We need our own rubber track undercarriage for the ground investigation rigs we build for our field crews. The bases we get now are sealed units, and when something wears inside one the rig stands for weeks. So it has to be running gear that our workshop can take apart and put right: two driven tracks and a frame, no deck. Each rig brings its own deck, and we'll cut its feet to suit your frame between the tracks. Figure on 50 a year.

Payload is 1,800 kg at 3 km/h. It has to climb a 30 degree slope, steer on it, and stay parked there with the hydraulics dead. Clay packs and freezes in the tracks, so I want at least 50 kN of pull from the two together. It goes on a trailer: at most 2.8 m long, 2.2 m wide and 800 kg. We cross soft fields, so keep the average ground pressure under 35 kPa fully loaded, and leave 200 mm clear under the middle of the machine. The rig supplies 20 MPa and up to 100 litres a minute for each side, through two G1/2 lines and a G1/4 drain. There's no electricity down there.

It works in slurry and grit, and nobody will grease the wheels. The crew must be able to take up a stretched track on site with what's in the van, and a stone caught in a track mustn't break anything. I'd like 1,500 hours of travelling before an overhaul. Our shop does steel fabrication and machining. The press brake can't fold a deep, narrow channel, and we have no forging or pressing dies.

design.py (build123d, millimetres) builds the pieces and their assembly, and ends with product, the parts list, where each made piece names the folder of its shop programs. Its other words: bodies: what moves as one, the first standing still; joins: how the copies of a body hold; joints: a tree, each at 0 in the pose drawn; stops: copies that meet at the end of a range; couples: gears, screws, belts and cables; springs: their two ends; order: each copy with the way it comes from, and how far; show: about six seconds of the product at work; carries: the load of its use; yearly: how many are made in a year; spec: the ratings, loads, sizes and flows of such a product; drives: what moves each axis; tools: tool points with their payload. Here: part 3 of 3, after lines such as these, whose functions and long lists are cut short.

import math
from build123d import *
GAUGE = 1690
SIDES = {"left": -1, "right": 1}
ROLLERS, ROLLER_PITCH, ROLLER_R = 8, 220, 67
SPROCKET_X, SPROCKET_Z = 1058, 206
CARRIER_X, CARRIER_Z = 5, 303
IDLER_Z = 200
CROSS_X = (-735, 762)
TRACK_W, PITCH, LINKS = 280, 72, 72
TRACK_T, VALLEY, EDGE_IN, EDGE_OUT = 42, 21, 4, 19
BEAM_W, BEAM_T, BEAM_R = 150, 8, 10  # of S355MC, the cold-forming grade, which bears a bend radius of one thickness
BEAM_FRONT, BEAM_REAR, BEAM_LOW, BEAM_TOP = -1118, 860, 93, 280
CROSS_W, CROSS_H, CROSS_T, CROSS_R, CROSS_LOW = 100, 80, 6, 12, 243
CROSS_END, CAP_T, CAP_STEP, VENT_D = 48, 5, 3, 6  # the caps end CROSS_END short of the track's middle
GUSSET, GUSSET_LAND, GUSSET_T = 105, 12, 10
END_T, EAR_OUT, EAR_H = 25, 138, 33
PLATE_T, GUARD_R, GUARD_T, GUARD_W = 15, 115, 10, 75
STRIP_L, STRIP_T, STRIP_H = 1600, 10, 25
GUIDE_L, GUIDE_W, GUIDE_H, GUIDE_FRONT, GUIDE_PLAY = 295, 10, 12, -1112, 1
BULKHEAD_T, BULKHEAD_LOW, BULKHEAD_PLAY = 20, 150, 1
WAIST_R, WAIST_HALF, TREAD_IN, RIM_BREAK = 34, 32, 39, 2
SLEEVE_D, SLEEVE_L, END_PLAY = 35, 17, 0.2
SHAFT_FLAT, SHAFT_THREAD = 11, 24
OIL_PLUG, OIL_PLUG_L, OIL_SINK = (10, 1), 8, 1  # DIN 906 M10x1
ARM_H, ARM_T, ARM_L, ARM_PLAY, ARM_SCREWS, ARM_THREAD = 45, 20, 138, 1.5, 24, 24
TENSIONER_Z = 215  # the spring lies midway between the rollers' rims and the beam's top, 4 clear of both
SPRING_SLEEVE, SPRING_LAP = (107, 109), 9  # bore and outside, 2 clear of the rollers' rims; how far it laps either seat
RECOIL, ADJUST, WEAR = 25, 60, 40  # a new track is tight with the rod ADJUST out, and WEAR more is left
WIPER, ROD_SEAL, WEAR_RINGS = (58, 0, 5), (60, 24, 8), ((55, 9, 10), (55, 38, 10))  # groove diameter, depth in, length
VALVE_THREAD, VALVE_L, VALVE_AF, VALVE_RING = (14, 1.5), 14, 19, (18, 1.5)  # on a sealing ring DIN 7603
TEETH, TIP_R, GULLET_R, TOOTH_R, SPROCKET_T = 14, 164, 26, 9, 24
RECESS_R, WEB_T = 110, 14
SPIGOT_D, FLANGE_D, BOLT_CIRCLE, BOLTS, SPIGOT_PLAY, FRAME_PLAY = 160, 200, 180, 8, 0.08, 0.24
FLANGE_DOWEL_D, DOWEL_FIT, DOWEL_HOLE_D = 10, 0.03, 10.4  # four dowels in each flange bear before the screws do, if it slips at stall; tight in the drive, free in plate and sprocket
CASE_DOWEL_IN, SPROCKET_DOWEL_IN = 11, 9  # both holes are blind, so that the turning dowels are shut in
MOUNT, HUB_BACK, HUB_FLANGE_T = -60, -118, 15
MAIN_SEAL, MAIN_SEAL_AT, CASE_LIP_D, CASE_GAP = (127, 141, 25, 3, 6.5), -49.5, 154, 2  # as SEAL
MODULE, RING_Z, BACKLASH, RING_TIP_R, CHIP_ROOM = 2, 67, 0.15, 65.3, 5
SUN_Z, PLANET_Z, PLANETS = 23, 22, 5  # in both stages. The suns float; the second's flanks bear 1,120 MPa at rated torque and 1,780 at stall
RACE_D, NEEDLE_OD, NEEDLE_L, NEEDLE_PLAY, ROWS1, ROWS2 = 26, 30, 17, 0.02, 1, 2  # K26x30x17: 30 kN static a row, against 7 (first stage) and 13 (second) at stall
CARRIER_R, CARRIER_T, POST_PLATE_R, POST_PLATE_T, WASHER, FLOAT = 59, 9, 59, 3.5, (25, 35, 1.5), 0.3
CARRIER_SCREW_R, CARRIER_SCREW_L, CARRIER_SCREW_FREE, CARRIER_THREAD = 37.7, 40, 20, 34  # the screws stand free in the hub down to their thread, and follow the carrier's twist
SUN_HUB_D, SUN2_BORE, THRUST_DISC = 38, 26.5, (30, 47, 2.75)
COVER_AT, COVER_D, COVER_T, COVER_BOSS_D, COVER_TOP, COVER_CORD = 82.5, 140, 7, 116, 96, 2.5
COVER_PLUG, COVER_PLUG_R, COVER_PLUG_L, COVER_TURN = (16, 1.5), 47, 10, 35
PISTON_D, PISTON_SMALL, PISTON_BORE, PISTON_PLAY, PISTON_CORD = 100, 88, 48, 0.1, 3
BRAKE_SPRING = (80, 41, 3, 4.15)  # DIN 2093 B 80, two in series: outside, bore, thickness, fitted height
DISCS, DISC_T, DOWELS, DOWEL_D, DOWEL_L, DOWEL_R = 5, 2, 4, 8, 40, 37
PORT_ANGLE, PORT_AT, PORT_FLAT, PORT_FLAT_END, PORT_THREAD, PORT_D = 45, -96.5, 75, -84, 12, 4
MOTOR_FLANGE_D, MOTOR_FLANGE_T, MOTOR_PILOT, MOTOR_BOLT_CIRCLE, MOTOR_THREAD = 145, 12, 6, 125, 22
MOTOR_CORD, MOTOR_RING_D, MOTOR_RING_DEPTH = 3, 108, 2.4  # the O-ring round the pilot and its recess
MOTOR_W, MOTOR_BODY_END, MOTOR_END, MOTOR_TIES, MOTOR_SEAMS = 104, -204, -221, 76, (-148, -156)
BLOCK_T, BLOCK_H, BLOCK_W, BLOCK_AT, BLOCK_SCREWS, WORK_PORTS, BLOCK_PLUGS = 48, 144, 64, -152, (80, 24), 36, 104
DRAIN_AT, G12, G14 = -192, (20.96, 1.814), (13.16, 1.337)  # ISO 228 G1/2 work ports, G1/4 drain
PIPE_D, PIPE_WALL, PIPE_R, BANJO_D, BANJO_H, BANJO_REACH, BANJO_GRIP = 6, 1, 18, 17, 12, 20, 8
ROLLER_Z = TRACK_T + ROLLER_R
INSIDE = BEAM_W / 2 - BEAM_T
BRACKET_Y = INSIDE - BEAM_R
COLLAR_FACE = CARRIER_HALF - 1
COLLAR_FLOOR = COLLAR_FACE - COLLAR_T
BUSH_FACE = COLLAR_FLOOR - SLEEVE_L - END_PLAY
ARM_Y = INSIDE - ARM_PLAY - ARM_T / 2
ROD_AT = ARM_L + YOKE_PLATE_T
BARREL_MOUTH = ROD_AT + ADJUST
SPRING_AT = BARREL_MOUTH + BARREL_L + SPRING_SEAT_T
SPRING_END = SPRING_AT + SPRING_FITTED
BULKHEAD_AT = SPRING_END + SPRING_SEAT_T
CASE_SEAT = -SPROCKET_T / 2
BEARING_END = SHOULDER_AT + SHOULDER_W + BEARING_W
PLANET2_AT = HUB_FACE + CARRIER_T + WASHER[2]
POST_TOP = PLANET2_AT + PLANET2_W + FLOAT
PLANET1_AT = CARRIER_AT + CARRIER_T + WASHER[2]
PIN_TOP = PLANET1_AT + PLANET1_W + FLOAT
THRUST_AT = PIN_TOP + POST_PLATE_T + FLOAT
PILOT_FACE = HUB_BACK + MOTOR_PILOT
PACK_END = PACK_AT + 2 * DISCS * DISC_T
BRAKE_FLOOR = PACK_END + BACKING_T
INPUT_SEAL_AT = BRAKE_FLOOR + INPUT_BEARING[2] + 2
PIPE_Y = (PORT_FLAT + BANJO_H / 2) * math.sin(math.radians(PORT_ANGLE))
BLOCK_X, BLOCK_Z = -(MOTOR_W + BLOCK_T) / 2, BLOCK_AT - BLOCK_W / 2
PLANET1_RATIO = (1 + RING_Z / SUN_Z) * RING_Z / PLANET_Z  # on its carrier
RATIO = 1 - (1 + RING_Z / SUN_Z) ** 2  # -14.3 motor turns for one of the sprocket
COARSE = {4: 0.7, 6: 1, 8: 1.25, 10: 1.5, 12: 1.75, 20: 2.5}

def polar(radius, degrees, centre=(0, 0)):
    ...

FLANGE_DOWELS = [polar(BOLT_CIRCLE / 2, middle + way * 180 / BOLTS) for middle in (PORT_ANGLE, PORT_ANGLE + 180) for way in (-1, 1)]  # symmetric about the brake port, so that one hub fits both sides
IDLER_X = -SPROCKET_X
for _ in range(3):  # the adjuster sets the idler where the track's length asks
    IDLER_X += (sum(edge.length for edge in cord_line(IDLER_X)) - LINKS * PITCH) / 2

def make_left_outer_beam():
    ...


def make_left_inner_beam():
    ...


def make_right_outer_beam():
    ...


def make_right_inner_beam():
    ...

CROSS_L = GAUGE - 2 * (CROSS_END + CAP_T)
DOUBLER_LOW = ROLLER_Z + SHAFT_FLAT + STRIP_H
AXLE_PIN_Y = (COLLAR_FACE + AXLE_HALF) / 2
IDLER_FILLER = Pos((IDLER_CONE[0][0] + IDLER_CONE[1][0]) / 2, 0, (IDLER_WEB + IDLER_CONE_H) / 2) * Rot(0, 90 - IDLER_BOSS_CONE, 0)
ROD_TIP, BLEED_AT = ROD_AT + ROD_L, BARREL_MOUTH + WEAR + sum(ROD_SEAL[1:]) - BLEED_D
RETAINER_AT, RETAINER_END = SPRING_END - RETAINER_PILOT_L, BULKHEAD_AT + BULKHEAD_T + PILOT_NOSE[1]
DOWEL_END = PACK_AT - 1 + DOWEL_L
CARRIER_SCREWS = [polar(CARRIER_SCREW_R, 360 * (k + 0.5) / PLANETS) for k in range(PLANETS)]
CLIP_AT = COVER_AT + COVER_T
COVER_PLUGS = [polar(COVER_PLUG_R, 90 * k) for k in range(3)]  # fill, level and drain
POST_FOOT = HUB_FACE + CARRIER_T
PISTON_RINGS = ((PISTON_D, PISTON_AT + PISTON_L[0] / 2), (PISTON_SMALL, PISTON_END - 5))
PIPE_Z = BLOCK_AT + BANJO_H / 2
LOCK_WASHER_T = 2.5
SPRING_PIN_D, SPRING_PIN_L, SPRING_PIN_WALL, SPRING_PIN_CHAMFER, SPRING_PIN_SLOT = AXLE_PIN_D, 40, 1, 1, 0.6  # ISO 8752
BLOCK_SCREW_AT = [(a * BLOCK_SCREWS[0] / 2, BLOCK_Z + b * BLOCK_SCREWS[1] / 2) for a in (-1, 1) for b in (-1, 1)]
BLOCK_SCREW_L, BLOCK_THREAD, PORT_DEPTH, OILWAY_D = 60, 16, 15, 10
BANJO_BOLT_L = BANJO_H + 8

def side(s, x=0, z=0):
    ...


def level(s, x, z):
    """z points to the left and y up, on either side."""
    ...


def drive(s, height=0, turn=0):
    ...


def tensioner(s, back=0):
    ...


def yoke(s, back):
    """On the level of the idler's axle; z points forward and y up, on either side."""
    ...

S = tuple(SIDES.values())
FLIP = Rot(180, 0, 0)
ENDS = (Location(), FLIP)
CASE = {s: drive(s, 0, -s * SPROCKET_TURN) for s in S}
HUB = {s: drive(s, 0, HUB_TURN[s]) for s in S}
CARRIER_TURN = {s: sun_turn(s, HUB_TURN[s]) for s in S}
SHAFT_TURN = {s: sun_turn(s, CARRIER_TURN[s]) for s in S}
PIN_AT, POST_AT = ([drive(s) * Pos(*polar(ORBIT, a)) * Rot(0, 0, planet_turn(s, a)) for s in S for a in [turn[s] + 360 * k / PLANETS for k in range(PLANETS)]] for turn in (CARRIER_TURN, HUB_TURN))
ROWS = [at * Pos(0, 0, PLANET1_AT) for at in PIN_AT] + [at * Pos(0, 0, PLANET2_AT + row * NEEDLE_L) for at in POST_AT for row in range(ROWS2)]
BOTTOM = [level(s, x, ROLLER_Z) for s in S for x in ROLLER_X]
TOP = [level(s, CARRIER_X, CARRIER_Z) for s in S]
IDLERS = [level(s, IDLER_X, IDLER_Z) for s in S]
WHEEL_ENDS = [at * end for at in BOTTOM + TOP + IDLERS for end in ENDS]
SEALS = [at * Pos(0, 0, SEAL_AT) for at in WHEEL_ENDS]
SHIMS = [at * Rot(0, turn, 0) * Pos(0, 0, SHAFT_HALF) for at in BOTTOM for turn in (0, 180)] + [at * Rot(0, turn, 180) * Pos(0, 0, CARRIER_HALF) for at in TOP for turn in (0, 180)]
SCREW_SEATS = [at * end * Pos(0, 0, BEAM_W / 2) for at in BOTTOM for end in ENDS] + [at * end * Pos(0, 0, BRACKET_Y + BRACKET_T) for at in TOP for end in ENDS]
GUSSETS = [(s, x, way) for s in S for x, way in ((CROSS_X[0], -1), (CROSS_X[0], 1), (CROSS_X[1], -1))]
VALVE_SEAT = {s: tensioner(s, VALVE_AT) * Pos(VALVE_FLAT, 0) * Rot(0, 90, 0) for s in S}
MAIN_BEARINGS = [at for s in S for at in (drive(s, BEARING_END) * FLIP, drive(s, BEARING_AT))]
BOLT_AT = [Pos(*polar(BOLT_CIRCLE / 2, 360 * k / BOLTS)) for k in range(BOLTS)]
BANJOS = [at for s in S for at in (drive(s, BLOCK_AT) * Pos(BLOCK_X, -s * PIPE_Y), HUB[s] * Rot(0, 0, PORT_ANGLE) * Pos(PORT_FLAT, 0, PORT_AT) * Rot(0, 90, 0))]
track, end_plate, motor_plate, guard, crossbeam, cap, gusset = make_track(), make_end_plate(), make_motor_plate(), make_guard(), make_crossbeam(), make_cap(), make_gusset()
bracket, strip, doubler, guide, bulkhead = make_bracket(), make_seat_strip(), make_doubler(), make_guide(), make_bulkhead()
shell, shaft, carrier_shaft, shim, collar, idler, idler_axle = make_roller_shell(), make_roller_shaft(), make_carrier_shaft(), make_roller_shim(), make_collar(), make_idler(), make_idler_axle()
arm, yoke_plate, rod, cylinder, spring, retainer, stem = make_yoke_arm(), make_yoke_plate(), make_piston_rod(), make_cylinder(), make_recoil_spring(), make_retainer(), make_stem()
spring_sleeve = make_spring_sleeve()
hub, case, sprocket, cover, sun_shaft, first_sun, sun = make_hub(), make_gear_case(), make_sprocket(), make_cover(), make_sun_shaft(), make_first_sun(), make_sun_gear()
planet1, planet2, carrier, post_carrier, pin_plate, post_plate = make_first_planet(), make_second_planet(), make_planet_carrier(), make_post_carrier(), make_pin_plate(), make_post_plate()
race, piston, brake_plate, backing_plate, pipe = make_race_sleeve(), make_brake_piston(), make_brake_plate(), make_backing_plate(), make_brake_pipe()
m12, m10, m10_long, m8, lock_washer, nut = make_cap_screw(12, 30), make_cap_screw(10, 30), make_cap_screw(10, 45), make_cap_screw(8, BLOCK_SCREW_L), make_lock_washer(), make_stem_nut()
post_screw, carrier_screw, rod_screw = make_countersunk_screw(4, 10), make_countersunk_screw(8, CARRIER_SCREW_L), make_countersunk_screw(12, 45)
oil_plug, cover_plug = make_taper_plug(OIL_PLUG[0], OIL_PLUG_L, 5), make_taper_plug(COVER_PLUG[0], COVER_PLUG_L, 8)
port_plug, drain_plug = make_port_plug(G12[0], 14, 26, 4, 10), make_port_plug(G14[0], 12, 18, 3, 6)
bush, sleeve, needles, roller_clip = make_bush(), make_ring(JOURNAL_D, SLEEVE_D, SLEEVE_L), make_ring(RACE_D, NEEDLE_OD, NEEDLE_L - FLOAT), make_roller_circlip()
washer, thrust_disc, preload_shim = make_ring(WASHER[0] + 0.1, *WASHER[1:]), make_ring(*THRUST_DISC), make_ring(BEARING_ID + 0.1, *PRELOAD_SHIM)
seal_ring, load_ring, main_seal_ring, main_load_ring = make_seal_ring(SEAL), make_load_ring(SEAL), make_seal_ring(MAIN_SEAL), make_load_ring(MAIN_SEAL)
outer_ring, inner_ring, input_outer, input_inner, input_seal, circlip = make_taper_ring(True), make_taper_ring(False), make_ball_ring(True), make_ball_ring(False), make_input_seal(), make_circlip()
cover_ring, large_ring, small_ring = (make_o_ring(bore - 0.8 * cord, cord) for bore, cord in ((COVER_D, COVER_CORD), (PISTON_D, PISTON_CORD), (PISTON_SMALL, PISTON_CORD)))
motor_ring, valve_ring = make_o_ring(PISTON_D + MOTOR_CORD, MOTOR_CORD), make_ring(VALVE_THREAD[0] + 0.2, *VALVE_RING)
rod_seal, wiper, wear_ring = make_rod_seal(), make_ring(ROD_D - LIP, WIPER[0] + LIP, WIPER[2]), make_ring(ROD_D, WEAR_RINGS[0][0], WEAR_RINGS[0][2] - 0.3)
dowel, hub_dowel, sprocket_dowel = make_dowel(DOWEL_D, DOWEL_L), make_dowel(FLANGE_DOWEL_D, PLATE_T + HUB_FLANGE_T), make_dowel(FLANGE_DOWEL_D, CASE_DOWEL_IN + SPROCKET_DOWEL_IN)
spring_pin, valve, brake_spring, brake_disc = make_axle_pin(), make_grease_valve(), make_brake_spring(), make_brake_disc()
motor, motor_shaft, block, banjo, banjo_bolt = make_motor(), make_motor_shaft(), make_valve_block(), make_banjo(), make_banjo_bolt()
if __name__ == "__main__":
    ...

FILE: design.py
    assembly = Compound(children=[
        side(-1) * make_left_outer_beam(),  # Left outer beam-1
        side(-1) * make_left_inner_beam(),  # Left inner beam-1
        side(1) * make_right_outer_beam(),  # Right outer beam-1
        side(1) * make_right_inner_beam(),  # Right inner beam-1
        *[side(s, BEAM_REAR + (s > 0) * END_T) * Location(Plane((0, 0, 0), x_dir=(0, -s, 0), z_dir=(-s, 0, 0))) * end_plate for s in S],  # End plate
        *[Pos(0, s * (MOUNT - PLATE_T / 2), 0) * level(s, SPROCKET_X, SPROCKET_Z) * motor_plate for s in S],  # Motor plate
        *[Pos(0, s * (MOUNT - GUARD_W / 2), 0) * level(s, SPROCKET_X, SPROCKET_Z) * guard for s in S],  # Guard
        *[level(0, x, CROSS_LOW + CROSS_H / 2) * crossbeam for x in CROSS_X],  # Crossbeam
        *[Pos(0, s * (CROSS_L + CAP_T) / 2, 0) * level(0, x, CROSS_LOW + CROSS_H / 2) * cap for x in CROSS_X for s in S],  # Cap
        *[Location(Plane((x + way * CROSS_W / 2, s * (GAUGE - BEAM_W) / 2, BEAM_TOP - BEAM_R - BEAM_T - GUSSET_T / 2), x_dir=(way, 0, 0), z_dir=(0, 0, -s * way))) * gusset for s, x, way in GUSSETS],  # Gusset
        *[at * Rot(0, turn, 0) * Pos(0, 0, BRACKET_Y) * bracket for at in TOP for turn in (0, 180)],  # Bracket
        *[side(s) * Pos(0, way * (INSIDE - STRIP_T / 2), ROLLER_Z + SHAFT_FLAT + STRIP_H / 2) * strip for s in S for way in S],  # Seat strip
        *[Pos(0, -s * (INSIDE - STRIP_T / 2), 0) * level(s, x, (DOUBLER_LOW + CROSS_LOW) / 2) * doubler for s in S for x in CROSS_X],  # Doubler
        *[side(s, GUIDE_FRONT + GUIDE_L / 2, IDLER_Z) * Pos(0, way * (INSIDE - GUIDE_W / 2), 0) * end * Pos(0, 0, (ARM_H + GUIDE_H) / 2 + GUIDE_PLAY) * guide for s in S for end in ENDS for way in S],  # Guide
        *[Location(Plane((IDLER_X + BULKHEAD_AT + BULKHEAD_T / 2, s * GAUGE / 2, TENSIONER_Z), x_dir=(0, s, 0), z_dir=(s, 0, 0))) * bulkhead for s in S],  # Bulkhead
        *[side(s) * track for s in S],  # Track
        *[at * shell for at in BOTTOM],  # Roller shell
        *[at * shell for at in TOP],  # Carrier shell
        *[at * shaft for at in BOTTOM],  # Roller shaft
        *[at * carrier_shaft for at in TOP],  # Carrier shaft
        *[at * idler for at in IDLERS],  # Idler
        *[at * idler_axle for at in IDLERS],  # Idler axle
        *[at * Pos(0, 0, BUSH_FACE) * bush for at in WHEEL_ENDS],  # Bush
        *[at * Pos(0, 0, COLLAR_FLOOR - SLEEVE_L) * sleeve for at in WHEEL_ENDS],  # Thrust sleeve
        *[at * seal_ring for at in SEALS],  # Seal turning ring
        *[at * FLIP * seal_ring for at in SEALS],  # Seal fixed ring
        *[at * end * load_ring for at in SEALS for end in ENDS],  # Load ring
        *[at * collar for at in WHEEL_ENDS],  # Collar
        *[at * Rot(0, turn, 0) * Pos(0, 0, COLLAR_FACE) * roller_clip for at in BOTTOM for turn in (0, 180)],  # Roller circlip
        *[at * Rot(0, 90, 0) * Pos(0, 0, WAIST_R - OIL_SINK) * oil_plug for at in BOTTOM + TOP],  # Oil plug
        *[at * IDLER_FILLER * Pos(0, 0, -OIL_SINK) * oil_plug for at in IDLERS],  # Oil plug
        *[at * shim for at in SHIMS],  # Roller shim
        *[at * lock_washer for at in SCREW_SEATS],  # Lock washer
        *[at * Pos(0, 0, LOCK_WASHER_T) * m12 for at in SCREW_SEATS],  # Roller screw
        *[at * end * Pos(0, 0, ARM_Y) * arm for at in IDLERS for end in ENDS],  # Yoke arm
        *[at * end * Pos(0, 0, AXLE_PIN_Y) * Rot(90, 0, 0) * Pos(0, 0, SPRING_PIN_L / 2) * spring_pin for at in IDLERS for end in ENDS],  # Axle pin
        *[yoke(s, ARM_L) * yoke_plate for s in S],  # Yoke plate
        *[yoke(s, ROD_AT) * Pos(a * ARM_Y, b * ARM_SCREWS / 2) * FLIP * m10_long for s in S for a in S for b in S],  # Yoke screw
        *[tensioner(s) * rod for s in S],  # Piston rod
        *[tensioner(s, ARM_L + 0.1) * FLIP * rod_screw for s in S],  # Rod screw
        *[tensioner(s) * cylinder for s in S],  # Cylinder
        *[tensioner(s, BARREL_MOUTH + ROD_SEAL[1]) * FLIP * rod_seal for s in S],  # Rod seal
        *[tensioner(s, BARREL_MOUTH) * wiper for s in S],  # Wiper
        *[tensioner(s, BARREL_MOUTH + depth) * wear_ring for s in S for _, depth, _ in WEAR_RINGS],  # Wear ring
        *[tensioner(s) * stem for s in S],  # Stem
        *[tensioner(s, SPRING_AT) * spring for s in S],  # Recoil spring
        *[tensioner(s) * retainer for s in S],  # Retainer
        *[tensioner(s, SPRING_AT - SPRING_LAP) * spring_sleeve for s in S],  # Spring sleeve
        *[tensioner(s, RETAINER_END) * nut for s in S],  # Stem nut
        *[VALVE_SEAT[s] * valve_ring for s in S],  # Valve ring
        *[VALVE_SEAT[s] * Pos(0, 0, VALVE_RING[1]) * valve for s in S],  # Grease valve
        *[HUB[s] * hub for s in S],  # Hub
        *[drive(s, MOUNT - PLATE_T) * at * FLIP * m10 for s in S for at in BOLT_AT],  # Hub screw
        *[HUB[s] * Pos(*at, MOUNT - PLATE_T) * hub_dowel for s in S for at in FLANGE_DOWELS],  # Hub dowel
        *[CASE[s] * case for s in S],  # Gear case
        *[CASE[s] * sprocket for s in S],  # Sprocket
        *[CASE[s] * Pos(0, 0, CASE_SEAT + WEB_T) * at * m10 for s in S for at in BOLT_AT],  # Sprocket screw
        *[CASE[s] * Pos(*at, CASE_SEAT - CASE_DOWEL_IN) * sprocket_dowel for s in S for at in FLANGE_DOWELS],  # Sprocket dowel
        *[at * outer_ring for at in MAIN_BEARINGS],  # Bearing outer ring
        *[at * inner_ring for at in MAIN_BEARINGS],  # Bearing inner ring
        *[drive(s, BEARING_END) * preload_shim for s in S],  # Preload shim
        *[drive(s, MAIN_SEAL_AT) * FLIP * main_seal_ring for s in S],  # Main seal turning ring
        *[drive(s, MAIN_SEAL_AT) * main_seal_ring for s in S],  # Main seal fixed ring
        *[drive(s, MAIN_SEAL_AT) * end * main_load_ring for s in S for end in ENDS],  # Main load ring
        *[drive(s, CLIP_AT, COVER_TURN - 90) * circlip for s in S],  # Circlip
        *[drive(s, 0, COVER_TURN) * cover for s in S],  # Cover
        *[drive(s, COVER_AT + COVER_T / 2) * cover_ring for s in S],  # Cover O-ring
        *[drive(s, COVER_TOP, COVER_TURN) * Pos(*at) * cover_plug for s in S for at in COVER_PLUGS],  # Cover plug
        *[drive(s, at) * thrust_disc for s in S for at in (THRUST_AT, POST_FOOT - THRUST_DISC[2])],  # Thrust disc
        *[drive(s, 0, SHAFT_TURN[s]) * sun_shaft for s in S],  # Sun shaft
        *[drive(s, BRAKE_FLOOR) * input_outer for s in S],  # Input bearing outer ring
        *[drive(s, BRAKE_FLOOR) * input_inner for s in S],  # Input bearing inner ring
        *[drive(s, INPUT_SEAL_AT) * input_seal for s in S],  # Input seal
        *[drive(s, 0, SHAFT_TURN[s]) * first_sun for s in S],  # First sun
        *[drive(s, 0, CARRIER_TURN[s]) * sun for s in S],  # Sun gear
        *[drive(s, 0, CARRIER_TURN[s]) * carrier for s in S],  # Planet carrier
        *[at * Pos(0, 0, PLANET1_AT - WASHER[2]) * washer for at in PIN_AT],  # Pin washer
        *[at * Pos(0, 0, PLANET1_AT) * planet1 for at in PIN_AT],  # First planet
        *[at * race for at in ROWS],  # Race sleeve
        *[at * needles for at in ROWS],  # Needle bearing
        *[drive(s, PIN_TOP + POST_PLATE_T, CARRIER_TURN[s]) * pin_plate for s in S],  # Pin plate
        *[at * Pos(0, 0, PIN_TOP + POST_PLATE_T - 0.1) * post_screw for at in PIN_AT],  # Pin screw
        *[HUB[s] * post_carrier for s in S],  # Post carrier
        *[HUB[s] * Pos(*at, POST_FOOT - 0.1) * carrier_screw for s in S for at in CARRIER_SCREWS],  # Carrier screw
        *[at * Pos(0, 0, PLANET2_AT - WASHER[2]) * washer for at in POST_AT],  # Post washer
        *[at * Pos(0, 0, PLANET2_AT) * planet2 for at in POST_AT],  # Second planet
        *[HUB[s] * Pos(0, 0, POST_TOP + POST_PLATE_T) * post_plate for s in S],  # Post plate
        *[at * Pos(0, 0, POST_TOP + POST_PLATE_T - 0.1) * post_screw for at in POST_AT],  # Post screw
        *[HUB[s] * Pos(*polar(DOWEL_R, 360 * k / DOWELS), DOWEL_END - DOWEL_L) * dowel for s in S for k in range(DOWELS)],  # Brake dowel
        *[HUB[s] * Pos(0, 0, PACK_END) * backing_plate for s in S],  # Backing plate

        *[drive(s, PACK_END - (2 * k + 1) * DISC_T, SHAFT_TURN[s]) * brake_disc for s in S for k in range(DISCS)],  # Brake disc
        *[HUB[s] * Pos(0, 0, PACK_END - (2 * k + 2) * DISC_T) * brake_plate for s in S for k in range(DISCS)],  # Brake plate
        *[drive(s) * piston for s in S],  # Brake piston
        *[drive(s, PISTON_RINGS[0][1]) * large_ring for s in S],  # Large piston ring
        *[drive(s, PISTON_RINGS[1][1]) * small_ring for s in S],  # Small piston ring
        *[drive(s, PILOT_FACE + BRAKE_SPRING[3]) * end * brake_spring for s in S for end in ENDS],  # Brake spring
        *[drive(s, HUB_BACK + MOTOR_RING_DEPTH / 2) * motor_ring for s in S],  # Motor O-ring
        *[drive(s) * motor for s in S],  # Motor
        *[drive(s, 0, SHAFT_TURN[s]) * motor_shaft for s in S],  # Motor shaft
        *[drive(s, HUB_BACK - MOTOR_FLANGE_T, 90 * k) * Pos(MOTOR_BOLT_CIRCLE / 2, 0) * FLIP * m10 for s in S for k in range(4)],  # Motor screw
        *[drive(s, DRAIN_AT) * Pos(MOTOR_W / 2, 0) * Rot(0, 90, 0) * drain_plug for s in S],  # Drain plug
        *[drive(s) * block for s in S],  # Valve block
        *[drive(s) * Pos(BLOCK_X - BLOCK_T / 2, y, z) * Rot(0, -90, 0) * m8 for s in S for y, z in BLOCK_SCREW_AT],  # Block screw
        *[drive(s, BLOCK_Z) * Pos(BLOCK_X - BLOCK_T / 2, way * WORK_PORTS / 2) * Rot(0, -90, 0) * port_plug for s in S for way in S],  # Port plug
        *[drive(s, BLOCK_AT) * Pos(BLOCK_X, s * PIPE_Y) * oil_plug for s in S],  # Block plug
        *[drive(s, PIPE_Z) * Pos(PIPE_Y, -s * PIPE_Y) * pipe for s in S],  # Brake pipe
        *[at * banjo for at in BANJOS],  # Banjo
        *[at * Pos(0, 0, BANJO_H) * banjo_bolt for at in BANJOS],  # Banjo bolt
    ])

# ---- The product
GREY, BLACK = "#66738a paint", "black paint"
MILD_STEEL, FRAME_STEEL, SHAFT_STEEL, GEAR_STEEL, ALLOY_STEEL = "mild steel S235", "structural steel S355", "steel C45", "case-hardening steel 16MnCr5", "alloy steel 42CrMo4"
BEARING_STEEL = "bearing steel 100Cr6"
MOTOR_TORQUE = 125 * 20 / math.tau  # 125 ml a turn at 20 MPa: 398 N m
STALL_TORQUE = round(MOTOR_TORQUE * -RATIO * 0.875, -1)  # the motor passes 0.92 and the gears 0.95: 62 kN of pull in both tracks together
RATED_TORQUE = 2000  # continuous: at top speed the needles last 11,000 h in the first stage and 2,600 in the second; a grade of 30 degrees at full load asks 1,100
SPEED = round(3e6 / 3600 / (TEETH * PITCH) * 360)  # 3 km/h
PAYLOAD = 1800


def made(name, material, finish, **more):
    return {name: {"folder": name.lower().replace(" ", "_"), "material": material, "finish": finish, **more}}


def bought(name, what, material, finish, grams, *threads):
    return {name: {"bought": what, "material": material, "finish": finish, "grams": grams, **({"threads": list(threads)} if threads else {})}}


def thread(male, size, start, end):
    return {"male": male, "d": size[0], "pitch": size[1], "from": list(start), "to": list(end)}


def plug_thread(size, length):
    return thread(True, size, (0, 0, 0), (0, 0, -length))


MOTOR_NAME = "orbital hydraulic motor OMSS 125, 125 ml/rev, 20 MPa, short version with cardan shaft"
pieces = {}
for entry in [
    *[made(name, FRAME_STEEL, GREY) for name in ("Left outer beam", "Left inner beam", "Right outer beam", "Right inner beam")],
    *[made(name, FRAME_STEEL, GREY) for name in ("End plate", "Motor plate", "Guard", "Crossbeam", "Cap", "Gusset", "Bracket", "Seat strip", "Doubler", "Guide", "Bulkhead")],
    *[made(name, SHAFT_STEEL, BLACK) for name in ("Roller shell", "Collar", "Cylinder", "Cover")],
    *[made(name, SHAFT_STEEL, "steel") for name in ("Roller shaft", "Carrier shaft", "Brake piston", "Brake plate", "Backing plate")],
    *[made(name, ALLOY_STEEL, BLACK) for name in ("Idler", "Hub", "Gear case", "Sprocket")],
    *[made(name, GEAR_STEEL, "steel") for name in ("Sun shaft", "First sun", "Sun gear", "First planet", "Second planet")],
    *[made(name, ALLOY_STEEL, "steel") for name in ("Idler axle", "Planet carrier", "Post carrier", "Pin plate", "Post plate")],
    *[made(name, FRAME_STEEL, BLACK) for name in ("Yoke arm", "Yoke plate", "Retainer")],
    made("Carrier shell", SHAFT_STEEL, GREY, folder="roller_shell"), made("Roller shim", FRAME_STEEL, "zinc steel"), made("Stem", SHAFT_STEEL, "zinc steel"),
    made("Race sleeve", BEARING_STEEL, "steel"), made("Piston rod", SHAFT_STEEL, "chrome"), made("Brake pipe", MILD_STEEL, BLACK),
    made("Spring sleeve", MILD_STEEL, BLACK),
    made("Recoil spring", "spring steel", BLACK),  # 51CrV4, hot wound, ground, preset and shot peened
    bought("Track", "rubber track 280 x 72 x 72, endless belt with steel cords and forged cores", "rubber NR", "#3a3c40 rubber", 108000),
    bought("Motor", MOTOR_NAME, "cast iron", BLACK, 8200, thread(False, G14, (MOTOR_W / 2, 0, DRAIN_AT), (MOTOR_W / 2 - PORT_DEPTH, 0, DRAIN_AT)),
           *[thread(False, (8, COARSE[8]), (-MOTOR_W / 2, y, z), (BLOCK_THREAD - MOTOR_W / 2, y, z)) for y, z in BLOCK_SCREW_AT]),
    bought("Motor shaft", MOTOR_NAME, GEAR_STEEL, "steel", 270),
    bought("Valve block", "dual counterbalance valve block with brake shuttle and O-rings, G1/2, set to 25 MPa, pilot ratio 3", SHAFT_STEEL, BLACK, 3200,
           *[thread(False, G12, (BLOCK_X - BLOCK_T / 2, way * WORK_PORTS / 2, BLOCK_Z), (BLOCK_X - BLOCK_T / 2 + PORT_DEPTH, way * WORK_PORTS / 2, BLOCK_Z)) for way in S],
           *[thread(False, OIL_PLUG, (BLOCK_X, way * PIPE_Y, BLOCK_AT), (BLOCK_X, way * PIPE_Y, BLOCK_AT - PORT_THREAD)) for way in S]),
    bought("Bush", "flanged bimetal bush 30 x 34 x 16, flange 42", "phosphor bronze", "bronze", 40),
    bought("Thrust sleeve", "hardened and ground sleeve IR 30 x 35 x 17", BEARING_STEEL, "steel", 34),
    bought("Needle bearing", "needle roller and cage assembly K 26 x 30 x 17", BEARING_STEEL, "steel", 15),
    *[bought(name, "hardened shim ring 25 x 35 x 1.5, steel, DIN 988", "spring steel", "steel", 6) for name in ("Pin washer", "Post washer")],
    bought("Preload shim", "shim ring 90 x 110 x 0.5, steel, DIN 988", "spring steel", "steel", 12),
    bought("Thrust disc", "hardened thrust washer LS3047, 30 x 47 x 2.75", BEARING_STEEL, "steel", 22),
    *[bought(f"Seal {half} ring", "duo-cone metal face seal 38 x 51 x 16, pair of lapped rings", "cast iron", "steel", 26) for half in ("turning", "fixed")],
    *[bought(f"Main seal {half} ring", "duo-cone metal face seal 127 x 141 x 25, pair of lapped rings", "cast iron", "steel", 110) for half in ("turning", "fixed")],
    bought("Load ring", "O-ring 44 x 5 NBR, load ring of a face seal", "rubber NBR", "black rubber", 4),
    bought("Main load ring", "O-ring 131 x 6.5 NBR, load ring of a face seal", "rubber NBR", "black rubber", 18),
    *[bought(f"Bearing {half} ring", "taper roller bearing 32918, 90 x 125 x 23", BEARING_STEEL, "steel", grams) for half, grams in (("outer", 190), ("inner", 630))],  # 155 kN static, against 40 at stall
    *[bought(f"Input bearing {half} ring", "ball bearing 16006, 30 x 55 x 9", BEARING_STEEL, "steel", 43) for half in ("outer", "inner")],
    bought("Input seal", "radial shaft lip seal 30 x 47 x 7 NBR, pressure type for 5 bar, drawn with its lip free", "rubber NBR", "black rubber", 12),
    bought("Circlip", "bore circlip DIN 472 140 x 4, groove 144 x 4.15", "spring steel", "blackened steel", 95),
    bought("Roller circlip", "shaft circlip DIN 471 28 x 1.5, groove 26.6 x 1.6", "spring steel", "blackened steel", 2.7),
    bought("Cover O-ring", "O-ring 135 x 2.5 NBR", "rubber NBR", "black rubber", 3),
    bought("Motor O-ring", "O-ring 100 x 3 NBR", "rubber NBR", "black rubber", 3),
    bought("Large piston ring", "O-ring 94 x 3 NBR, 90 Shore", "rubber NBR", "black rubber", 3),
    bought("Small piston ring", "O-ring 82 x 3 NBR, 90 Shore", "rubber NBR", "black rubber", 2),
    bought("Rod seal", "polyurethane lip seal for rod 50, groove 60 x 8, 400 bar, drawn with its lips free", "TPU", "blue rubber", 6),
    bought("Wiper", "rod wiper seal 50 x 58 x 5", "rubber NBR", "black rubber", 4),
    bought("Wear ring", "split guide ring 50 x 55 x 9.7, PTFE bronze", "PTFE", "brown plastic", 12),
    bought("Brake spring", "disc spring DIN 2093 B 80 x 41 x 3, free height 5.3, preloaded to 4.15: 7,800 N", "spring steel", "blackened steel", 87),
    bought("Brake disc", "sintered friction disc 64 x 2, splined, ground to 0.03", "sintered bronze", "bronze", 26),
    *[bought(name, f"hardened dowel pin {d} m6 x {length}, steel, DIN 6325", BEARING_STEEL, "steel", grams) for name, d, length, grams in (
        ("Brake dowel", DOWEL_D, DOWEL_L, 16), ("Hub dowel", FLANGE_DOWEL_D, PLATE_T + HUB_FLANGE_T, 18), ("Sprocket dowel", FLANGE_DOWEL_D, CASE_DOWEL_IN + SPROCKET_DOWEL_IN, 12))],
    bought("Axle pin", "slotted spring pin ISO 8752 5 x 40, heavy duty, 17.54 kN", "spring steel", "blackened steel", 4),
    bought("Lock washer", "spring lock washer M12, DIN 127 B, 12.2 x 21.1 x 2.5", "spring steel", "blackened steel", 4),
    bought("Valve ring", "flat sealing ring DIN 7603 14 x 18 x 1.5, copper, for M14", "copper", "copper", 1),
    bought("Grease valve", "track adjuster grease valve M14x1.5 with nipple, hexagon 19", SHAFT_STEEL, "brass", 45, plug_thread(VALVE_THREAD, VALVE_L)),
    *[bought(name, "taper screw plug DIN906 M10x1, steel, hexagon socket 5", MILD_STEEL, "blackened steel", 4, plug_thread(OIL_PLUG, OIL_PLUG_L)) for name in ("Oil plug", "Block plug")],
    bought("Cover plug", "taper screw plug DIN906 M16x1.5, steel, hexagon socket 8", MILD_STEEL, "zinc steel", 12, plug_thread(COVER_PLUG, COVER_PLUG_L)),
    bought("Port plug", "screw plug DIN908 G1/2 with seal, steel, hexagon socket 10", MILD_STEEL, BLACK, 48, plug_thread(G12, 14)),
    bought("Drain plug", "screw plug DIN908 G1/4 with seal, steel, hexagon socket 6", MILD_STEEL, BLACK, 16, plug_thread(G14, 12)),
    bought("Banjo", "banjo eye DIN 7642 for tube 6, with sealing rings", MILD_STEEL, BLACK, 16),
    bought("Banjo bolt", "banjo bolt DIN 7643 M10x1", MILD_STEEL, BLACK, 18, thread(True, OIL_PLUG, (0, 0, 2 - BANJO_H), (0, 0, -BANJO_BOLT_L))),
    # Screws are grade 10.9. Those without a lock washer, and the stem, are set with thread locker, and taper plugs with sealant; neither is listed as a join
    *[{name: {"bought": what, "finish": "blackened steel"}} for name, what in (
        ("Roller screw", "ISO4762 M12x30"), ("Yoke screw", "ISO4762 M10x45"), ("Hub screw", "ISO4762 M10x30"), ("Sprocket screw", "ISO4762 M10x30"), ("Motor screw", "ISO4762 M10x30"),
        ("Block screw", f"ISO4762 M8x{BLOCK_SCREW_L}"), ("Pin screw", "ISO10642 M4x10"), ("Post screw", "ISO10642 M4x10"), ("Carrier screw", f"ISO10642 M8x{CARRIER_SCREW_L}"), ("Rod screw", "ISO10642 M12x45"),
        ("Stem nut", "ISO7040 M20"))],
]:
    pieces.update(entry)


def copies(name, index, count):
    """The copies of a piece that belong to the unit with this index, where each unit has count of them."""
    return [f"{name}-{index * count + k + 1}" for k in range(count)]


def point(place):
    return [round(v, 3) for v in place.position]


def put(names, way=None, travel=None):
    names = [names] if isinstance(names, str) else names
    return {"put": names, **({"from": list(way), "travel": travel} if way else {})}


def put_round(names, *moves):
    return {"put": names, "path": [[round(v * travel, 2) for v in way] for way, travel in moves]}


def way_of(place):
    return [round(v, 4) for v in place.z_axis.direction]


bodies, joins, joints, stops, couples, springs, drives, order = {"frame": []}, [], [], [], [], [], [], []
ACROSS, BACK, FORWARD, ABOVE, BELOW = (0, 1, 0), (1, 0, 0), (-1, 0, 0), (0, 0, 1), (0, 0, -1)


def hinge(name, on, members, place):
    bodies[name] = members
    joints.append({"name": name, "type": "hinge", "on": on, "moves": name, "at": point(place), "axis": list(ACROSS)})


def wheel_unit(n, name, on, wheel, shaft, place, filler):
    """A roller or idler: its hinge, its press fits, and the steps that build it on the bench."""
    bushes, sleeves, turning, fixed, collars = (copies(piece, n, 2) for piece in ("Bush", "Thrust sleeve", "Seal turning ring", "Seal fixed ring", "Collar"))
    in_wheel, in_collar = (copies("Load ring", n, 4)[k::2] for k in range(2))
    hinge(name, on, [wheel, *bushes, *turning, *in_wheel, f"Oil plug-{n + 1}"], place)
    steps, ways = [put(wheel)], [way_of(place * end) for end in ENDS]
    steps += [put(bushes[k], ways[k], 50) for k in range(2)] + [put(shaft, ways[0], 150)]
    for k in range(2):
        joins.extend([[bushes[k], wheel, "press"], [collars[k], shaft, "press"]])
        joins.extend([ring, part, "press"] for ring, parts in ((in_wheel[k], (wheel, turning[k])), (in_collar[k], (collars[k], fixed[k]))) for part in parts)
        steps += [put(parts, ways[k], 50) for parts in ([sleeves[k], in_wheel[k]], [turning[k], fixed[k]], in_collar[k], collars[k])]
    return steps + [put(f"Oil plug-{n + 1}", way_of(place * filler), 110)], [shaft, *sleeves, *fixed, *in_collar, *collars]


# The frame is MAG welded: the fittings into each angle while it lies open, then each side, then both sides in a jig with the crossbeams
ANGLES = (("Left outer beam-1", "Left inner beam-1"), ("Right inner beam-1", "Right outer beam-1"))
BEAMS = ("Left inner beam-1", "Right inner beam-1")
for i, (name, s) in enumerate(SIDES.items()):
    end, plate, guard_copy, wall = f"End plate-{i + 1}", f"Motor plate-{i + 1}", f"Guard-{i + 1}", f"Bulkhead-{i + 1}"
    for k, angle in enumerate(ANGLES[i]):
        fittings, lug = [*copies("Guide", i, 4)[k::2], copies("Seat strip", i, 2)[k]], copies("Bracket", i, 2)[k]
        batches = [fittings, copies("Doubler", i, 2)] if angle in BEAMS else [fittings]
        joins += [[angle, part, "weld"] for part in (*sum(batches, []), lug, wall, end)]
        order.append({"group": angle.lower(), "steps": [put(angle), *[put(batch, (0, -S[k], 0), 90) for batch in batches], put(lug, ABOVE, 30)]})
    joins += [[*ANGLES[i], "weld"], [end, plate, "weld"], [plate, guard_copy, "weld"], [end, guard_copy, "weld"]]
    order.append({"group": f"{name} frame", "steps": [
        put(f"@{ANGLES[i][0].lower()}"), put(wall, ACROSS, 90), put(f"@{ANGLES[i][1].lower()}", ACROSS, 90), put(end, BACK, 30), put(plate, BACK, 30), put(guard_copy, (0, -s, 0), 90)]})
order += [put("@left frame"), put("@right frame", ACROSS, 50)]
for i in range(2):
    tube = f"Crossbeam-{i + 1}"
    joins += [[tube, part, "weld"] for part in (*copies("Cap", i, 2), *BEAMS, *copies("Doubler", 0, 4)[i::2])]
    order += [{"group": tube.lower(), "steps": [put(tube), *[put(cap_copy, (0, s, 0), 20) for cap_copy, s in zip(copies("Cap", i, 2), S)]]}, put(f"@{tube.lower()}", ABOVE, 60)]
for n, (s, x, way) in enumerate(GUSSETS):
    joins += [[f"Gusset-{n + 1}", BEAMS[s > 0], "weld"], [f"Gusset-{n + 1}", f"Crossbeam-{CROSS_X.index(x) + 1}", "weld"]]
order.append(put(copies("Gusset", 0, len(GUSSETS)), ABOVE, 80))

for i, (name, s) in enumerate(SIDES.items()):
    one, out, inboard = (lambda piece: f"{piece}-{i + 1}"), (0, s, 0), (0, -s, 0)
    sprocket_joint, carrier_joint, motor_joint, adjuster, recoil = (f"{name} {part}" for part in ("sprocket", "carrier", "motor", "adjuster", "recoil"))

    # Rollers
    rollers = [(i * ROLLERS + k, f"{name} roller {k + 1}", *parts, BELOW) for k, parts in enumerate(zip(copies("Roller shell", i, ROLLERS), copies("Roller shaft", i, ROLLERS)))]
    rollers.append((2 * ROLLERS + i, f"{name} top roller", one("Carrier shell"), one("Carrier shaft"), ABOVE))
    for n, roller, shell_copy, shaft_copy, way in rollers:
        steps, _ = wheel_unit(n, roller, "frame", shell_copy, shaft_copy, (BOTTOM + TOP)[n], Rot(0, 90, 0))
        if n < len(BOTTOM):
            for clip, end in zip(copies("Roller circlip", n, 2), ENDS):
                joins.append([clip, shaft_copy, "snap"])
                steps.append(put(clip, way_of(BOTTOM[n] * end), 20))
        order += [{"group": roller, "steps": steps}, put(f"@{roller}", way, 100), put(copies("Roller shim", n, 2), way, 50)]
    for k, way in enumerate(((0, -1, 0), ACROSS)):
        order += [put([copies(piece, n, 2)[k] for n, *_ in rollers], way, 40) for piece in ("Lock washer", "Roller screw")]

    # Travel drive
    outers, inners, loads = copies("Bearing outer ring", i, 2), copies("Bearing inner ring", i, 2), copies("Main load ring", i, 2)
    discs, plates, banjos, banjo_bolts = copies("Brake disc", i, DISCS), copies("Brake plate", i, DISCS), copies("Banjo", i, 2), copies("Banjo bolt", i, 2)
    hub_dowels, sprocket_dowels = (copies(piece, i, len(FLANGE_DOWELS)) for piece in ("Hub dowel", "Sprocket dowel"))
    first, pin_washers, pin_screws, second = (copies(piece, i, PLANETS) for piece in ("First planet", "Pin washer", "Pin screw", "Second planet"))
    pin_rows = [copies(piece, i, PLANETS) for piece in ("Race sleeve", "Needle bearing")]
    post_rows = [copies(piece, i + 1, ROWS2 * PLANETS)[row::ROWS2] for piece in ("Race sleeve", "Needle bearing") for row in range(ROWS2)]
    cover_disc, sun_disc = copies("Thrust disc", i, 2)
    hinge(sprocket_joint, "frame", [*map(one, ("Gear case", "Sprocket", "Cover", "Cover O-ring", "Circlip", "Main seal turning ring")), cover_disc, loads[1], *outers, *sprocket_dowels,
                                    *copies("Sprocket screw", i, BOLTS), *copies("Cover plug", i, 3)], drive(s))
    hinge(carrier_joint, "frame", [*map(one, ("Sun gear", "Planet carrier", "Pin plate")), *pin_washers, *sum(pin_rows, []), *pin_screws], drive(s, PLANET2_AT))
    hinge(motor_joint, "frame", [*map(one, ("Sun shaft", "First sun", "Motor shaft", "Input bearing inner ring")), *discs], drive(s, BRAKE_FLOOR))
    for k, wheel in enumerate(second):
        hinge(f"{name} second planet {k + 1}", "frame", [wheel], POST_AT[i * PLANETS + k] * Pos(0, 0, PLANET2_AT))
        couples.append({"follows": f"{name} second planet {k + 1}", "drive": sprocket_joint, "ratio": RING_Z / PLANET_Z, "between": [wheel, one("Gear case")]})
    couples.append({"follows": carrier_joint, "drive": f"{name} second planet 1", "ratio": -PLANET_Z / SUN_Z, "between": [one("Sun gear"), second[0]]})
    for k, wheel in enumerate(first):
        hinge(f"{name} first planet {k + 1}", carrier_joint, [wheel], PIN_AT[i * PLANETS + k] * Pos(0, 0, PLANET1_AT))
        couples.append({"follows": f"{name} first planet {k + 1}", "drive": sprocket_joint, "ratio": PLANET1_RATIO, "between": [wheel, one("Gear case")], "planet": True})
    couples.append({"follows": motor_joint, "drive": f"{name} first planet 1", "ratio": RATIO / PLANET1_RATIO, "between": [one("First sun"), first[0]], "planet": True})
    drives.append({"joint": sprocket_joint, "by": [one("Motor"), one("Motor shaft")], "rated": RATED_TORQUE, "peak": STALL_TORQUE, "speed": SPEED, "brake": True})
    joins += [[part, one("Gear case"), "press"] for part in (*outers, loads[1], *sprocket_dowels)] + [[one("Circlip"), one("Gear case"), "snap"], [cover_disc, one("Cover"), "press"], [sun_disc, one("Post carrier"), "press"]]
    joins += [[part, one("Hub"), "press"] for part in (*inners, loads[0], one("Input seal"), one("Post carrier"), *hub_dowels, *copies("Brake dowel", i, DOWELS))]
    joins += [[loads[0], one("Main seal fixed ring"), "press"], [loads[1], one("Main seal turning ring"), "press"], [one("Input bearing inner ring"), one("Sun shaft"), "press"]]
    joins += [[eye, one("Brake pipe"), "solder"] for eye in banjos]  # silver brazed by torch
    order += [
        {"group": f"{name} case", "steps": [put(one("Gear case")), put(sprocket_dowels, out, 130), put([outers[0], inners[0]], out, 130), put([outers[1], inners[1]], inboard, 40), put(loads[1], inboard, 30),
                                            put([one("Main seal turning ring"), one("Main seal fixed ring")], inboard, 30), put(loads[0], inboard, 30)]},
        {"group": f"{name} input", "steps": [put(one("Sun shaft")), put([one("Input bearing outer ring"), one("Input bearing inner ring")], out, 150)]},
        {"group": f"{name} first stage", "steps": [put(one("Planet carrier")), *[put(parts, out, 30) for parts in (pin_washers, *pin_rows, first, one("First sun"), one("Pin plate"), pin_screws)]]},
        {"group": f"{name} cover", "steps": [put(one("Cover")), put(cover_disc, inboard, 15), put(one("Cover O-ring"), inboard, 15), put(copies("Cover plug", i, 3), out, 20)]},
        {"group": f"{name} piston", "steps": [put(one("Brake piston")), put(one("Large piston ring"), inboard, 15), put(one("Small piston ring"), out, 15)]},
        {"group": f"{name} pipe", "steps": [put(one("Brake pipe")), put(banjos[0], FORWARD, 20), put(banjos[1], out, 20)]},
        {"group": f"{name} valve", "steps": [put(one("Valve block")), put(one("Block plug"), out, 20), put(f"@{name} pipe", out, 20), put(banjo_bolts[0], out, 40), put(copies("Port plug", i, 2), FORWARD, 30)]},
        {"group": f"{name} drive", "steps": [
            put(one("Hub")), put(hub_dowels, inboard, 70), put(copies("Brake dowel", i, DOWELS), inboard, 90), put(one("Input seal"), inboard, 90), put(f"@{name} case", out, 80), put(one("Preload shim"), out, 100),
            put(one("Post carrier"), out, 140), put(copies("Carrier screw", i, PLANETS), out, 120), put(f"@{name} input", inboard, 210),
            *[put(parts, out, 100) for parts in (sun_disc, copies("Post washer", i, PLANETS), *post_rows, second, one("Sun gear"), one("Post plate"), copies("Post screw", i, PLANETS))],
            put(f"@{name} first stage", out, 60), put(f"@{name} cover", out, 30), put(one("Circlip"), out, 20), put(one("Backing plate"), inboard, 90),
            *[put(part, inboard, 90) for pair in zip(discs, plates) for part in pair], put(f"@{name} piston", inboard, 70), *[put(part, inboard, 40) for part in copies("Brake spring", i, 2)],
            put(one("Motor O-ring"), inboard, 40), put([one("Motor"), one("Motor shaft")], inboard, 60), put(copies("Motor screw", i, 4), inboard, 120), put(one("Drain plug"), BACK, 30)]},
        put(f"@{name} drive", out, 220), put_round(copies("Hub screw", i, BOLTS), (inboard, 200), (ABOVE, 300)), put(one("Sprocket"), out, 130), put(copies("Sprocket screw", i, BOLTS), out, 130),
        put_round([f"@{name} valve"], (inboard, 200), (ABOVE, 300)), put(copies("Block screw", i, 4), FORWARD, 70),
        put_round(banjo_bolts[1:], (way_of(BANJOS[2 * i + 1]), BANJO_BOLT_L + 1), (inboard, 200), (ABOVE, 300))]

    # Idler and tensioner
    arms, axle_pins, yoke_screws, wear_rings = copies("Yoke arm", i, 2), copies("Axle pin", i, 2), copies("Yoke screw", i, 4), copies("Wear ring", i, 2)
    packing = [wear_rings[1], one("Rod seal"), wear_rings[0], one("Wiper")]
    bodies[recoil] = [*map(one, ("Cylinder", "Stem", "Stem nut", "Recoil spring", "Valve ring", "Grease valve")), *packing]
    joints.append({"name": recoil, "type": "slide", "on": "frame", "moves": recoil, "at": point(tensioner(s, SPRING_END)), "axis": list(BACK), "range": [0, RECOIL]})
    # Grease, shut in by its valve, holds the adjuster. The range ends where a new track is tight; a worn one lets the rod WEAR further out
    joints.append({"name": adjuster, "type": "slide", "on": recoil, "moves": adjuster, "at": point(tensioner(s, BARREL_MOUTH)), "axis": list(BACK), "range": [0, ADJUST], "holds_by": "load"})
    steps, fixed_parts = wheel_unit(2 * ROLLERS + 2 + i, f"{name} idler", adjuster, one("Idler"), one("Idler axle"), IDLERS[i], IDLER_FILLER)
    bodies[adjuster] = [*fixed_parts, *arms, *axle_pins, *yoke_screws, *map(one, ("Yoke plate", "Piston rod", "Rod screw"))]
    couples.append({"follows": f"{name} idler", "drive": sprocket_joint, "between": [one("Idler"), one("Sprocket")], "belt": one("Track")})
    stops += [{"joint": adjuster, "at": 0, "between": [one("Idler"), one("Track")]}, {"joint": adjuster, "at": ADJUST, "between": [one("Yoke plate"), one("Cylinder")]},
              {"joint": recoil, "at": 0, "between": [one("Stem nut"), one("Retainer")]}, {"joint": recoil, "at": RECOIL, "between": [one("Stem"), one("Retainer")]}]
    springs.append({"copy": one("Recoil spring"), "from": [recoil, point(tensioner(s, SPRING_AT))], "to": ["frame", point(tensioner(s, SPRING_END))]})
    joins += [[pin_copy, part, "press"] for pin_copy, arm_copy in zip(axle_pins, arms) for part in (arm_copy, one("Idler axle"))]
    joins += [[one("Retainer"), one("Spring sleeve"), "weld"], [one("Wiper"), one("Cylinder"), "press"], *[[ring, one("Cylinder"), "snap"] for ring in packing[:3]]]
    order += [
        {"group": f"{name} ram", "steps": [put(one("Yoke plate")), put(one("Piston rod"), BACK, 20), put(one("Rod screw"), FORWARD, 50)]},
        {"group": f"{name} retainer", "steps": [put(one("Retainer")), put(one("Spring sleeve"), FORWARD, 40)]},
        {"group": f"{name} spring unit", "steps": [put(one("Cylinder")), *[put(part, FORWARD, 60) for part in packing], put(one("Stem"), BACK, 40), put(one("Recoil spring"), BACK, 490),
                                                   put(f"@{name} retainer", BACK, 500), put(one("Stem nut"), BACK, 40)]},
        {"group": f"{name} tensioner", "steps": [*steps, put(arms[0], (0, -1, 0), 30), put(arms[1], ACROSS, 30), put(axle_pins, ABOVE, 60), put(f"@{name} ram", BACK, 30), put(yoke_screws, BACK, 50),
                                                 put(f"@{name} spring unit", BACK, 110)]},
        put(f"@{name} tensioner", FORWARD, 1000), *[put(one(part), way_of(VALVE_SEAT[s]), 80) for part in ("Valve ring", "Grease valve")],
        {"put": [one("Track")], "in_place": "wound"}]  # the endless track is levered over sprocket and idler with the adjuster run back


def travel(left, right, seconds):
    move = {}
    for name, turns in zip(SIDES, (left, right)):
        move[f"{name} sprocket"] = 360 * turns
        for roller in [f"roller {k + 1}" for k in range(ROLLERS)] + ["top roller"]:
            move[f"{name} {roller}"] = round(math.degrees(turns * TEETH * PITCH / ROLLER_R))
    return {"move": move, "seconds": seconds}


# Supply: the host gives each side 20 MPa and up to 89 l/min through the valve block's two G1/2 ports, and takes the motor's G1/4 drain to its tank.
# The block's shuttle sends working pressure through the brake pipe to the piston, which is off at 6 MPa; the counterbalance valves open from 7.
# The host's stop button unloads its pump and opens both lines to the tank: the valves shut and the disc springs close the brakes.
# The base has no wiring, and its ports are plugged until the host's hoses are fitted.
product = {
    "name": "Rubber track crawler undercarriage",
    "yearly": 50,
    "pieces": pieces, "bodies": bodies, "joins": joins, "joints": joints, "stops": stops, "couples": couples, "springs": springs, "drives": drives, "order": order,
    "tools": [{"on": "Crossbeam-1", "at": [0, 0, CROSS_LOW + CROSS_H], "payload_kg": PAYLOAD}],  # the host's deck lies on both crossbeams
    "carries": [{"on": ["Crossbeam-1", "Crossbeam-2"], "newtons": round(PAYLOAD * 9.81)}],
    "spec": {"size": [2500, GAUGE + TRACK_W, CARRIER_Z + ROLLER_R + TRACK_T], "grams": 712000, "mates": [["Valve block-1", "G1/2"], ["Motor-1", "G1/4"]],
             "loads": [{"in": "Brake pipe-1", "bar": 200}, {"in": "Cylinder-1", "bar": 320}],
             "flows": [{"of": "oil", "bar": 200, "bore": 3, "in": point(BANJOS[0] * Pos(0, 0, 1 - PORT_THREAD)), "out": point(BANJOS[1] * Pos(0, 0, PISTON_D / 2 - PORT_FLAT - 2))},
                       {"of": "grease", "bar": 320, "bore": 2, "in": point(VALVE_SEAT[-1] * Pos(0, 0, 20)), "out": point(tensioner(-1, ROD_TIP + ADJUST / 2))}]},
    "show": [travel(-1, -1, 2), travel(-0.5, -1.5, 1.5), {"move": {"left recoil": RECOIL, "right recoil": RECOIL}, "seconds": 0.5},
             {"move": {"left recoil": 0, "right recoil": 0}, "seconds": 0.5}, travel(0, 0, 2)],
}
